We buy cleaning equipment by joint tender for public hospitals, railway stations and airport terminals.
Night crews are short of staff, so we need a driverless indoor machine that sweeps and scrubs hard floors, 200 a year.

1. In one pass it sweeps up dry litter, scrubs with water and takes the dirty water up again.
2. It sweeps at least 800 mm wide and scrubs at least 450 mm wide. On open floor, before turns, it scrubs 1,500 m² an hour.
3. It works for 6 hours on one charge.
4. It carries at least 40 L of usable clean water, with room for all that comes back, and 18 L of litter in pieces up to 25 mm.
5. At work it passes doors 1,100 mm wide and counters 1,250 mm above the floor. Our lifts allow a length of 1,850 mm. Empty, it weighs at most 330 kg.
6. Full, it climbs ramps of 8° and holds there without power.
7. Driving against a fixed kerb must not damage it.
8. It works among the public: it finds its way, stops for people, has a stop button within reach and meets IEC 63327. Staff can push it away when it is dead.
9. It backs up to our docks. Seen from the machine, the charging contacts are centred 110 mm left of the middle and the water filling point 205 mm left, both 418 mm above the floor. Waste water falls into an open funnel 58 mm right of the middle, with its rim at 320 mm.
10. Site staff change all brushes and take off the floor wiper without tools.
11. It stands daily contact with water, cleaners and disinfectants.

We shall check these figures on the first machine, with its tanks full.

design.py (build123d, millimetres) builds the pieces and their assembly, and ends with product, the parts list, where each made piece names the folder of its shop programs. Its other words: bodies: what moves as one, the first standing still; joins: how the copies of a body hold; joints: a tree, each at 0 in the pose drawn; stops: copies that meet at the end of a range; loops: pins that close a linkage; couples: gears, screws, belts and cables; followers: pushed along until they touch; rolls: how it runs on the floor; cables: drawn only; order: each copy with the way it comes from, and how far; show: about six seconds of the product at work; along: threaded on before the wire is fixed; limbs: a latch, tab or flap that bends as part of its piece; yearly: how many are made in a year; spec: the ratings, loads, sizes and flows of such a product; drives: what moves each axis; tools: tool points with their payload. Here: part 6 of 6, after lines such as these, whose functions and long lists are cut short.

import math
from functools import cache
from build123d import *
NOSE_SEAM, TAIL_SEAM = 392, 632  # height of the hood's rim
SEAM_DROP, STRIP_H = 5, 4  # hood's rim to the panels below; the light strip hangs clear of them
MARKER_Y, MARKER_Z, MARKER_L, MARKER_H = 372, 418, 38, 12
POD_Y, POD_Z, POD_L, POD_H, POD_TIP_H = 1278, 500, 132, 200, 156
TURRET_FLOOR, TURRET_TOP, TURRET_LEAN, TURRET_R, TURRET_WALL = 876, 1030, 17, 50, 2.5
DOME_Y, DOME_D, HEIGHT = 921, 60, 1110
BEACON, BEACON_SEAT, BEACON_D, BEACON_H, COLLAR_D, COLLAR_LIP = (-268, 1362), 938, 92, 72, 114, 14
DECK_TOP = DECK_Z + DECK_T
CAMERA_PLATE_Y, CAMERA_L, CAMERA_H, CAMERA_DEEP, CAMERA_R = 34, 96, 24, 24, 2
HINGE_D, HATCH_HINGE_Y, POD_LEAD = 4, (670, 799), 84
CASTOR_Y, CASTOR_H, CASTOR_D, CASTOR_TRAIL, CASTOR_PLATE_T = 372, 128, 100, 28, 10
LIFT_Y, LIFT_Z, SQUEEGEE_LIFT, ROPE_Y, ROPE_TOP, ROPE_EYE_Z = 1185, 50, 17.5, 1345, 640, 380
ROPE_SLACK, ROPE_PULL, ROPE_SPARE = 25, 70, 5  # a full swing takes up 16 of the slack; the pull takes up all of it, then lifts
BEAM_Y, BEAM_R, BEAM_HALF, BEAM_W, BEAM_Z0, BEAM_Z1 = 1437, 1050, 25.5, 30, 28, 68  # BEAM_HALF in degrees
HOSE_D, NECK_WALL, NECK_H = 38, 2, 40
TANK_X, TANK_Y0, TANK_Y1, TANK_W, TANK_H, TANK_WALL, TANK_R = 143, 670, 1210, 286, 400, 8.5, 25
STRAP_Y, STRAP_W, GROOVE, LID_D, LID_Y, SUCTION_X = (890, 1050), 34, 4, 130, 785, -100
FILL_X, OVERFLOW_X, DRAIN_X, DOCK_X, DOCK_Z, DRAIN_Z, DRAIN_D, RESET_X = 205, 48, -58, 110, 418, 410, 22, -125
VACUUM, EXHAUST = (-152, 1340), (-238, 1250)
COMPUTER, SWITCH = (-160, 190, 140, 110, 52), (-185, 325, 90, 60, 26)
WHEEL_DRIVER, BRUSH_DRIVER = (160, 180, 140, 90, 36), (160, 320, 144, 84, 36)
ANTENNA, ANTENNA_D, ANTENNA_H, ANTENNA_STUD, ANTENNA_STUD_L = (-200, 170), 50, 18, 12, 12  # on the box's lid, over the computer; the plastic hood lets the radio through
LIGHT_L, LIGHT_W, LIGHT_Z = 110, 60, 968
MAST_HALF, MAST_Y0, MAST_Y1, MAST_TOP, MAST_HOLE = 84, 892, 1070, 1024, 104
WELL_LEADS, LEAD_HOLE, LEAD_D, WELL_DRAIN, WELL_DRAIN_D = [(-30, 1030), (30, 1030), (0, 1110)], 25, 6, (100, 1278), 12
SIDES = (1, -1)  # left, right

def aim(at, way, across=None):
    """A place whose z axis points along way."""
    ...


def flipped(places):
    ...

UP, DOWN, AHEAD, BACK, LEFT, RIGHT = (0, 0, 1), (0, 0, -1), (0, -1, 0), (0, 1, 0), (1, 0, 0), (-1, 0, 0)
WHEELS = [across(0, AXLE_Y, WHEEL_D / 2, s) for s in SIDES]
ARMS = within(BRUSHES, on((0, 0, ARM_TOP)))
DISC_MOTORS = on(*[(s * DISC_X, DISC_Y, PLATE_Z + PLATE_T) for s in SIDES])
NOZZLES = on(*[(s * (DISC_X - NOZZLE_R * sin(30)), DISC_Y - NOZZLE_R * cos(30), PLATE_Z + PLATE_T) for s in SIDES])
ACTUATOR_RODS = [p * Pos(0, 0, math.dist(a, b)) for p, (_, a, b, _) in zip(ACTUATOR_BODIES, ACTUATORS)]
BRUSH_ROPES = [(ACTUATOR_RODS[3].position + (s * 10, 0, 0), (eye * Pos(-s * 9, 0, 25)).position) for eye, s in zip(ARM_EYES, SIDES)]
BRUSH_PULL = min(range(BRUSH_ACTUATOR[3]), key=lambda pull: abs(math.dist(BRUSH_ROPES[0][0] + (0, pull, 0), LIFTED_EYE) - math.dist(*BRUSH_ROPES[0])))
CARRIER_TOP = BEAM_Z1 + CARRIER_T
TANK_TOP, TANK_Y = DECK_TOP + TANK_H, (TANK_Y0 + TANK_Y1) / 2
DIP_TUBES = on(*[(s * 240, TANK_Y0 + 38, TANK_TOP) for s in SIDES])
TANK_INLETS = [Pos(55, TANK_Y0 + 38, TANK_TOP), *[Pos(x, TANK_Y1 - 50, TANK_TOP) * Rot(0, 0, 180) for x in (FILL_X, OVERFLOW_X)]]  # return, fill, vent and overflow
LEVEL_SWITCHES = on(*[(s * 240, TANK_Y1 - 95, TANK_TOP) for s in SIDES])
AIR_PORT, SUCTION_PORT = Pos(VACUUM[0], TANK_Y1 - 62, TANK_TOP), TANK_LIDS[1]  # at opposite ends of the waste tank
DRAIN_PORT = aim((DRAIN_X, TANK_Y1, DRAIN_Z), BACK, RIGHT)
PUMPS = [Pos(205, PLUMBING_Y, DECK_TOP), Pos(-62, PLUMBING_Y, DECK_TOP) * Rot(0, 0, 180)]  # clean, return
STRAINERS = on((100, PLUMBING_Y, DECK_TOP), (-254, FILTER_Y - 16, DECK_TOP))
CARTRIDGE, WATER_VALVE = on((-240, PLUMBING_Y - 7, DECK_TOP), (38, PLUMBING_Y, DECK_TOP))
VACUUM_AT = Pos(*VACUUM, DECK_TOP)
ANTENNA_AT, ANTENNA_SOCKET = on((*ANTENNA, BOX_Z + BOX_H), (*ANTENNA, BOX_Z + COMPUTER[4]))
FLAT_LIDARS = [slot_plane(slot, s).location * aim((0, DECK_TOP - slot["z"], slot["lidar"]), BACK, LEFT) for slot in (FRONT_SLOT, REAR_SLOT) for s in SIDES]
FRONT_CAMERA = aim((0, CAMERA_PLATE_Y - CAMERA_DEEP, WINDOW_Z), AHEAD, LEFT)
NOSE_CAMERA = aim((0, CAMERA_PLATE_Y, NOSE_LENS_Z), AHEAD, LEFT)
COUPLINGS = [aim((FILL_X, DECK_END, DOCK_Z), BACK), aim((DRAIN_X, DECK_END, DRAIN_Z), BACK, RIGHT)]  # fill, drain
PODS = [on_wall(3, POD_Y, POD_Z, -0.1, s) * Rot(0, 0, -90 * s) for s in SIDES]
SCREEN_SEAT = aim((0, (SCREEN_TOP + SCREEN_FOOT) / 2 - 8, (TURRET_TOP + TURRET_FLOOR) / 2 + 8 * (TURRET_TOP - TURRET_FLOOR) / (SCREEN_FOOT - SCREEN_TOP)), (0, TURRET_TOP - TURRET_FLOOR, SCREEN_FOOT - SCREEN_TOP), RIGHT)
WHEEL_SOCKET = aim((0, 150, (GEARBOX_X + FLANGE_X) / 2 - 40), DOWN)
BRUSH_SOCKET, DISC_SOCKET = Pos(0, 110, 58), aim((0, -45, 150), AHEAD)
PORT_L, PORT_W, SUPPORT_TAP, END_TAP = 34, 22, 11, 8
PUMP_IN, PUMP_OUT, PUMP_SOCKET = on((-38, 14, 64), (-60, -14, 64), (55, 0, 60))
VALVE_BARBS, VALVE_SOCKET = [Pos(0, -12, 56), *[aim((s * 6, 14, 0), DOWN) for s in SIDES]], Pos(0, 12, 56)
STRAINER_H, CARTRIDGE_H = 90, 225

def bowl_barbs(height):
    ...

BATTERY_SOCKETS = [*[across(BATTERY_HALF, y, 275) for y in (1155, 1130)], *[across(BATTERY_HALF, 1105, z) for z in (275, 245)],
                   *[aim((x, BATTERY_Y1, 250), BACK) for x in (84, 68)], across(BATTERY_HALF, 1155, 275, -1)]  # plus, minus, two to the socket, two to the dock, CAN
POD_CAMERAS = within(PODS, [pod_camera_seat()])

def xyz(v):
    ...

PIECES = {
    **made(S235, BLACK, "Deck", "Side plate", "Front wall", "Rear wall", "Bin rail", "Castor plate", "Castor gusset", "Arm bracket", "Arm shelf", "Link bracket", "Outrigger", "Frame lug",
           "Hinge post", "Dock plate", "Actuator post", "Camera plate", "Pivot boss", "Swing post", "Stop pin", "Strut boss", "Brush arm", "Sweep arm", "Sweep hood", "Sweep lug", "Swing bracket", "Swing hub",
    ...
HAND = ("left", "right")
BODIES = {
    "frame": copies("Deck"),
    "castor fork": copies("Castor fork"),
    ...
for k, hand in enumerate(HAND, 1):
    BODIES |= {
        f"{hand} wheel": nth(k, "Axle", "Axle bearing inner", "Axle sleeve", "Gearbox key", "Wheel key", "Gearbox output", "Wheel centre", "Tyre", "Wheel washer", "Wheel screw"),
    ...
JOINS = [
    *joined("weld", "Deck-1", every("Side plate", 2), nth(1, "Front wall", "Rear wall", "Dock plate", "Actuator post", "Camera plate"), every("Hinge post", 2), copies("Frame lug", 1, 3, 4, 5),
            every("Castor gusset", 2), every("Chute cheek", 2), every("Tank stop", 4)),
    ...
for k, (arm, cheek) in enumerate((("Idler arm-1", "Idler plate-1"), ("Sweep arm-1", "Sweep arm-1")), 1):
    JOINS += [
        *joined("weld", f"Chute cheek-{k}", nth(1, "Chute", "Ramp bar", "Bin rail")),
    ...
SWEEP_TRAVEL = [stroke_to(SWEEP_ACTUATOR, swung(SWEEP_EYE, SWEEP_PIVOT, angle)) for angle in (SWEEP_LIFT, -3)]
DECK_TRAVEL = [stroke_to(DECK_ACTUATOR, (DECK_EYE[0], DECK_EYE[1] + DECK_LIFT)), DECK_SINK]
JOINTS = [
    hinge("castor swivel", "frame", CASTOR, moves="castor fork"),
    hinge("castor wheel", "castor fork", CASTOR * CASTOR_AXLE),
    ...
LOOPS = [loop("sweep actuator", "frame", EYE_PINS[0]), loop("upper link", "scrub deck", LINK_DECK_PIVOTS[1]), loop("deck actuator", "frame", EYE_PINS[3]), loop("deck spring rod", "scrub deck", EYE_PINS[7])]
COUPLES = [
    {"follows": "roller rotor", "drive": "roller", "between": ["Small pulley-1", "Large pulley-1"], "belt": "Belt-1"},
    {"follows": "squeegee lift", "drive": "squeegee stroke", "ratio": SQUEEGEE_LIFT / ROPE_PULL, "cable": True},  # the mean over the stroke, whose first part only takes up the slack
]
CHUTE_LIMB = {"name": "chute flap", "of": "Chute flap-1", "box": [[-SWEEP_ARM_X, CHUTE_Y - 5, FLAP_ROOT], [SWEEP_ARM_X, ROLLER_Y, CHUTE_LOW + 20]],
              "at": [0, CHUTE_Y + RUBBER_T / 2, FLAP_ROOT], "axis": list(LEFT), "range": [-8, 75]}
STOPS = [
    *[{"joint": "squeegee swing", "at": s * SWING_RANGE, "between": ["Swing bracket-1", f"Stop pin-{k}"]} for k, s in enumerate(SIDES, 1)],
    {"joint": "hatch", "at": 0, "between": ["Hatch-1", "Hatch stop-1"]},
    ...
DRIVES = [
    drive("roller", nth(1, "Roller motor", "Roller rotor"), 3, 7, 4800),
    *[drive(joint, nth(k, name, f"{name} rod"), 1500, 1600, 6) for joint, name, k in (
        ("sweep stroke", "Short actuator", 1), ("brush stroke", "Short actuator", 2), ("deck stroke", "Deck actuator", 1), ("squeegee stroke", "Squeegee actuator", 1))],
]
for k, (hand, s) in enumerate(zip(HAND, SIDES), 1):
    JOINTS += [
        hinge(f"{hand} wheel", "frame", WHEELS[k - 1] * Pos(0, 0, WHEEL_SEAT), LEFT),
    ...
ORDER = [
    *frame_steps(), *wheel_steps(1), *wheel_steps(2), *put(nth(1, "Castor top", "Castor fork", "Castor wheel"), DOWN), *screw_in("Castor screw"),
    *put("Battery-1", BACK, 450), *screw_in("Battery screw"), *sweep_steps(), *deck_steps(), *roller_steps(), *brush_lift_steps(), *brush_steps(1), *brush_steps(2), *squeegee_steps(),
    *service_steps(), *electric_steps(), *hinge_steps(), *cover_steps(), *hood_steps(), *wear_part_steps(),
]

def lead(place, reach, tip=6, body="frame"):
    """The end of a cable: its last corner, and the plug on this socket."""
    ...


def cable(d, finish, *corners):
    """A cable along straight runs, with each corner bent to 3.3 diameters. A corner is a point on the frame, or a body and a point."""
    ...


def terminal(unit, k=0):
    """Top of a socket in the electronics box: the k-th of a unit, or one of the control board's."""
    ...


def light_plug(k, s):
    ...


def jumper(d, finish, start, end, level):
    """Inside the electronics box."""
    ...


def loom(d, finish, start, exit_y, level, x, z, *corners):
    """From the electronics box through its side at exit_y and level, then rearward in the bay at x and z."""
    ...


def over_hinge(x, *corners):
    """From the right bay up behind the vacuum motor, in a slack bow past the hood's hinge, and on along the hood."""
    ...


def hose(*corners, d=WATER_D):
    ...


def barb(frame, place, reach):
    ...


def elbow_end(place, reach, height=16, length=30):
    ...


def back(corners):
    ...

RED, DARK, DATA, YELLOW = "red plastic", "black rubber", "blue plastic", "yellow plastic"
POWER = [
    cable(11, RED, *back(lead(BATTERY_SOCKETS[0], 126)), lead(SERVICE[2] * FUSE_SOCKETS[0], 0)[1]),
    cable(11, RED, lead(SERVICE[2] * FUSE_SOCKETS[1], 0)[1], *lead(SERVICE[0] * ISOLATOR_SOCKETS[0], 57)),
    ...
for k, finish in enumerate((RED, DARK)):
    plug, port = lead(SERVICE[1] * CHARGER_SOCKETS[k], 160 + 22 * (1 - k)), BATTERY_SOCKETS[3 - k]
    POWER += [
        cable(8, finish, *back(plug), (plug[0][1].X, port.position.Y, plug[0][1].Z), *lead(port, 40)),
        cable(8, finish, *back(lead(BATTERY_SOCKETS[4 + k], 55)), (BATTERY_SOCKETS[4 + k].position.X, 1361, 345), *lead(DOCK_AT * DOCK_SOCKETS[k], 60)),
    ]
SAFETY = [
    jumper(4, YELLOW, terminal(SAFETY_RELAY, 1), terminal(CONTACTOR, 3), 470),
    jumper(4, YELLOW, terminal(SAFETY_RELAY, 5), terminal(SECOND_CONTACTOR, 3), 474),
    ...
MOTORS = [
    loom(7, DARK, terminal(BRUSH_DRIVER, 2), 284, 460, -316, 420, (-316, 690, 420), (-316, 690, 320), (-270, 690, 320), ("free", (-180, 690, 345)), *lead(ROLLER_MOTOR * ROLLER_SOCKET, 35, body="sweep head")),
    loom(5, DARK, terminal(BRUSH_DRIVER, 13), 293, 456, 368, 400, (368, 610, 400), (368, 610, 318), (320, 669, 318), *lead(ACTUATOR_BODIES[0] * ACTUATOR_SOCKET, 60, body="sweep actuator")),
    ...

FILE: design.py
SIGNALS = [
    jumper(5, DATA, terminal(SWITCH, 3), terminal(COMPUTER, 0), 475),
    cable(4, DARK, lead(ANTENNA_SOCKET, 0)[1], lead(flipped([ANTENNA_AT])[0], 0, ANTENNA_STUD_L)[1]),
    jumper(4, DATA, terminal("CAN"), terminal(COMPUTER, 6), 470),
    jumper(4, DATA, terminal("drivers"), terminal(WHEEL_DRIVER, 2), 455),
    jumper(4, DATA, terminal(WHEEL_DRIVER, 3), terminal(BRUSH_DRIVER, 3), 452),
    loom(4, DATA, terminal("battery"), 226, 492, -355, 410, (-355, 1155, 410), *lead(BATTERY_SOCKETS[6], 149)),
    cable(5, DATA, tuple(terminal(COMPUTER, 5)), terminal(COMPUTER, 5) + (0, 0, 22), (-8, 160, 471), (-8, 75, 471), *lead(FRONT_CAMERA * aim((0, 0, -CAMERA_DEEP), DOWN), 30)),
    cable(4, DATA, tuple(terminal(COMPUTER, 4)), terminal(COMPUTER, 4) + (0, 0, 33), (8, 160, 482), (8, 100, 482), *lead(NOSE_CAMERA * aim((0, 0, 0), DOWN), 20)),
    loom(LEAD_D, DATA, terminal(SWITCH, 2), 244, 488, -340, 560, (-340, 1262, 560), (-222, 1262, 560), *over_hinge(-222, (-222, 1330, 850), (-30, 1150, 850), (*WELL_LEADS[0], 850), (*WELL_LEADS[0], 930), (0, DOME_Y + 6, 930), (0, DOME_Y + 6, MAST_TOP - 6))),
    loom(LEAD_D, DATA, terminal(COMPUTER, 3), 237, 480, -349, 560, (-349, 1271, 560), (-213, 1271, 560), *over_hinge(-213, (-213, 1340, 850), (0, 1200, 850), (*WELL_LEADS[2], 850), *[c for _, c in lead(SCREEN_SEAT * aim((0, 0, 0), DOWN), 69)])),
    loom(LEAD_D, DARK, terminal("band"), 219, 492, -349, 570, (-349, 1255, 570), (-204, 1255, 560), *over_hinge(-204, (-204, 1350, 850), (30, 1220, 850), (*WELL_LEADS[1], 850), (*WELL_LEADS[1], LIGHT_Z + 5), (30, 990, LIGHT_Z + 5), light_plug(2, 1))),
    cable(3, DARK, *[("hood", c) for c in (light_plug(2, -1), light_plug(3, -1))]),
    cable(3, DARK, *[("hood", c) for c in (light_plug(3, 1), (-30, 990, LIGHT_Z + 5), (-30, 925, LIGHT_Z + 5), (0, 925, LIGHT_Z + 5), light_plug(1, 1))]),
    loom(4, DARK, terminal("beacon"), 213, 492, -357, 560, (-357, 1248, 560), (-231, 1248, 560), *over_hinge(-231, (-231, BEACON[1], 850), (*BEACON, 850), (*BEACON, BEACON_SEAT))),
    loom(3, DARK, terminal("strip"), 213, 484, -357, 550, (-357, 1380, 550), (-357, 1440, 550), ("free", (-320, 1440, 590)), *[("hood", (x, y, TAIL_SEAM - STRIP_H / 2)) for x, y in ((-355, 1420), (-383, 1420), (-383, 1402))]),
]
for k, (hand, s) in enumerate(zip(HAND, SIDES)):
    pod = [(PODS[k] * Pos(0, y, z)).position for y, z in ((POD_LEAD + 8, -35), (POD_LEAD - 4, 7.5))]
    MOTORS += [
        loom(10, DARK, terminal(WHEEL_DRIVER, 5 - k), 215 + 6 * k, 470, s * 343, 445, (s * 343, 925, 445), (s * 343, 925, 275), (s * 160, 925, 275), *lead(WHEELS[k] * WHEEL_SOCKET, 43)),
        loom(6, DARK, terminal(BRUSH_DRIVER, 7 - 2 * k), 266, 456, s * 312, 0, (s * 312, 360, 456), (s * 312, 360, 292), (s * 312, 258, 292), *lead(ARMS[k] * BRUSH_SOCKET, 32, body=f"{hand} brush arm")),
        loom(7, DARK, terminal(BRUSH_DRIVER, 6 - 2 * k), 284, 466, s * 316, 400, (s * 316, 815, 395), (s * 316, 815, 300), (s * 240, 815, 300), ("free", (s * 200, 750, 260)), *lead(DISC_MOTORS[k] * DISC_SOCKET, 32, body="scrub deck")),
    ]
    SIGNALS += [
        loom(5, DATA, terminal(SWITCH, k), 212, 460, FLAT_LIDARS[k].position.X, 0, *lead(FLAT_LIDARS[k], 50, 10)),
        loom(5, DATA, terminal(SWITCH, 4 + k), 252, 478, s * 333, 580, (s * 333, 1290, 580), *lead(FLAT_LIDARS[2 + k], 50, 10)),
        loom(5, DATA, terminal(COMPUTER, 2 - k), 258, 470, s * 351, 580, (s * 351, 1230, 580), (s * 351, 1310, POD_Z), *pod, lead(POD_CAMERAS[k] * aim((0, 0, -CAMERA_DEEP), DOWN), 0)[1]),
        loom(4, DATA, terminal(("clean level", "waste level")[k]), 246, 470, s * 324, 565, (s * 324, 1125, 565), (s * 324, 1125, 800), *lead(LEVEL_SWITCHES[k], 19, 14)),
        loom(3, DARK, terminal(f"{hand} marker"), 270, 454, s * 304, 0, (s * 304, MARKER_Y - 50, MARKER_Z + 30), (s * 340, MARKER_Y, MARKER_Z), (s * 374, MARKER_Y, MARKER_Z)),
    ]
HOSES = [
    hose(*back(elbow_end(DIP_TUBES[0], 56)), (150, 634, 620), *barb(STRAINERS[0], bowl_barbs(STRAINER_H)[1], 70)),
    hose(*back(barb(STRAINERS[0], bowl_barbs(STRAINER_H)[0], 40)), *barb(PUMPS[0], PUMP_IN, 66)),
    hose(*back(barb(PUMPS[0], PUMP_OUT, 110)), *barb(WATER_VALVE, VALVE_BARBS[0], 118)),
    *[hose(*back(barb(WATER_VALVE, VALVE_BARBS[1 + k], 38)), ((WATER_VALVE * VALVE_BARBS[1 + k]).position.X, 755, 318), ("free", (NOZZLES[k].position.X, 790, 300)), *lead(NOZZLES[k], 60, 20, "scrub deck")) for k in (0, 1)],
    hose(*back(elbow_end(DIP_TUBES[1], 54)), *barb(STRAINERS[1], bowl_barbs(STRAINER_H)[1], 200)),
    hose(*back(barb(STRAINERS[1], bowl_barbs(STRAINER_H)[0], 67)), (-130, 575, 545), *barb(PUMPS[1], PUMP_IN, 93)),
    hose(*back(barb(PUMPS[1], PUMP_OUT, 203)), *barb(CARTRIDGE, bowl_barbs(CARTRIDGE_H)[0], 42)),
    hose(*back(barb(CARTRIDGE, bowl_barbs(CARTRIDGE_H)[1], 105)), (55, 622, 718), *elbow_end(TANK_INLETS[0], 56)),
    hose(*back(lead(flipped(COUPLINGS)[0], 172, 30)), *elbow_end(TANK_INLETS[1], 90)),
    hose(*back(elbow_end(TANK_INLETS[2], 200)), (OVERFLOW_X, TANK_Y1 + 180, 200)),  # open to the air under the deck
    hose(*[("hood", c) for c in ((*WELL_DRAIN, TURRET_FLOOR - 28), (*WELL_DRAIN, 812), (WELL_DRAIN[0], 1435, 790), (WELL_DRAIN[0], 1435, 740))],
         ("free", (WELL_DRAIN[0], 1375, 650)), (95, 1425, 560), (95, 1425, 200)),  # the turret's well drains there too
    hose(lead(DRAIN_PORT, 0, 80)[1], lead(flipped(COUPLINGS)[1], 0, 30)[1], d=DRAIN_D),
    hose(*back(elbow_end(AIR_PORT * Rot(0, 0, 180), VACUUM[1] - TANK_Y1 + 7, 30, 55)), lead(VACUUM_AT, 0, 190)[1], d=HOSE_D),
    hose(*back(elbow_end(SUCTION_PORT * Rot(0, 0, 180), 1350 - LID_Y, 30, 55)), (-75, 1412, 580), (-10, 1420, 400), ("free", (0, 1390, 280)), *lead(Pos(0, BEAM_Y, CARRIER_TOP), 50, 40, "squeegee"), d=HOSE_D),
]
ROPE_ENDS = ACTUATOR_RODS[1].position + (0, 0, -10), Vector(0, ROPE_Y, CARRIER_TOP + 29)
ROPE_BOW = math.sqrt(ROPE_SLACK * (2 * math.dist(*ROPE_ENDS) + ROPE_SLACK)) / 2
ROPES = [cable(3, "stainless steel", ("squeegee rod", ROPE_ENDS[0]), ("free", (ROPE_ENDS[0] + ROPE_ENDS[1]) / 2 - (ROPE_BOW, 0, 0)), ("squeegee", ROPE_ENDS[1])),
         *[cable(3, "stainless steel", ("brush rod", top), (f"{hand} brush arm", eye)) for hand, (top, eye) in zip(HAND, BRUSH_ROPES)]]

RAISED = {"sweep stroke": SWEEP_TRAVEL[0], "sweep float.slide": 0, "deck stroke": DECK_TRAVEL[0], "deck float.slide": 0, "squeegee stroke": ROPE_PULL, "brush stroke": BRUSH_PULL}


def cleaning(turns, **more):
    """Brushes, discs and roller after so many turns of the side brushes."""
    angle = 360 * turns
    return {"left side brush": -angle, "right side brush": angle, "left disc": -2 * angle, "right disc": 2 * angle, "roller": 4 * angle, **more}


product = {
    "name": "Autonomous sweeper-scrubber",
    "yearly": 200,
    "pieces": PIECES,
    "bodies": BODIES,
    "joins": JOINS,
    "joints": JOINTS,
    "loops": LOOPS,
    "couples": COUPLES,
    "stops": STOPS,
    "limbs": [CHUTE_LIMB],
    "followers": [{"joint": "chute flap", "between": ["Chute flap-1", "Chute-1"], "toward": 1}],
    "drives": DRIVES,
    "rolls": {"along": list(AHEAD), "wheels": [["left wheel", "Tyre-1"], ["right wheel", "Tyre-2"], ["castor wheel", "Castor wheel-1"]]},
    "tools": [{"on": "Clean tank-1", "at": [0, TANK_Y, DECK_TOP + TANK_H / 2], "payload_kg": 104}],  # the water is 52 kg in each of the two tanks, and the bin takes litter besides
    # Battery rail, 25.6 V (29.2 V on charge), 200 A: battery, 175 A main fuse, isolator, and back through the return bar, in 35 mm2. All loads at their ratings take 139 A,
    #   147 A with the wheels at their limit. Dock contacts and socket charge it at 50 A, each through two 10 mm2 leads and a fused port that the battery switches on only for a charger.
    # Drive rail, 25.6 V, 133 A: after two contactors in series. The safety controller drops both, and takes the wheel driver's torque off, when the stop button opens
    #   either of its two channels or a front lidar sees something in its stopping field. It reads both mirror contacts, waits for the reset button after the stop button,
    #   and charges the drivers through the precharge relay before it closes them.
    #   Wheel driver: both wheel motors (25 A, limited to 29, so that they push with 1.0 kN at most) with their brakes and encoders, one hybrid cable each. Without power the brakes close; the handle behind the hatch opens them.
    #   Brush driver, 83 A: discs 2 x 15 A, roller 15 A, side brushes 2 x 4 A, vacuum motor 17 A, dust fan 4 A, four lift actuators 1.5 A each, two pumps and the water valve 3 A.
    #   Each actuator's lead also brings its position back to the brush driver.
    # Service rail, 25.6 V, 6 A: from the first contactor's input stud to the fuse block, which feeds converter, safety controller, precharge relay and control board.
    #   Control board: drain valve, beacon, light boards, light strip and markers, each behind its own fuse; inputs for both level switches; CAN to computer, drivers and battery.
    # 12 V rail, 10 A: from the converter to the computer (cameras, screen) and the Ethernet switch, which feeds the five lidars through their cables.
    #   A coaxial lead joins the computer to its antenna.
    "cables": [*POWER, *SAFETY, *MOTORS, *SIGNALS, *HOSES, *ROPES],
    "order": ORDER,
    "show": [
        {"move": RAISED, "seconds": 1},
        {"move": {"roll": 250}, "seconds": 0.8},
        {"move": dict.fromkeys(RAISED, 0), "seconds": 1},
        {"light": True, "seconds": 0.3},
        {"move": cleaning(2, roll=750, **{"squeegee swing": 15}), "seconds": 1.5, "steady": True},
        {"move": cleaning(4, roll=1250, **{"squeegee swing": 0}), "seconds": 1.5, "steady": True},
    ],
    "spec": {"grams": 285000, "volts": 24, "run_hours": 6, "loads": [{"on": "Castor top-1", "newtons": 1000, "way": list(BACK), "at": [0, CASTOR_Y, CASTOR_D / 2]}], "flows": [  # the load: both drives at the wheel driver's limit against a kerb
        {"of": "air", "bar": 0.14, "in": [0, BEAM_Y, BEAM_Z0 + 2], "out": [0, BEAM_Y, CARRIER_TOP + NECK_H - 2], "bore": PORT_W - 2},
        {"of": "air", "bar": 0.14, "in": xyz(SUCTION_PORT * Pos(0, 52, 30)), "out": xyz(AIR_PORT * Pos(0, 52, 30)), "bore": 6}]},
}
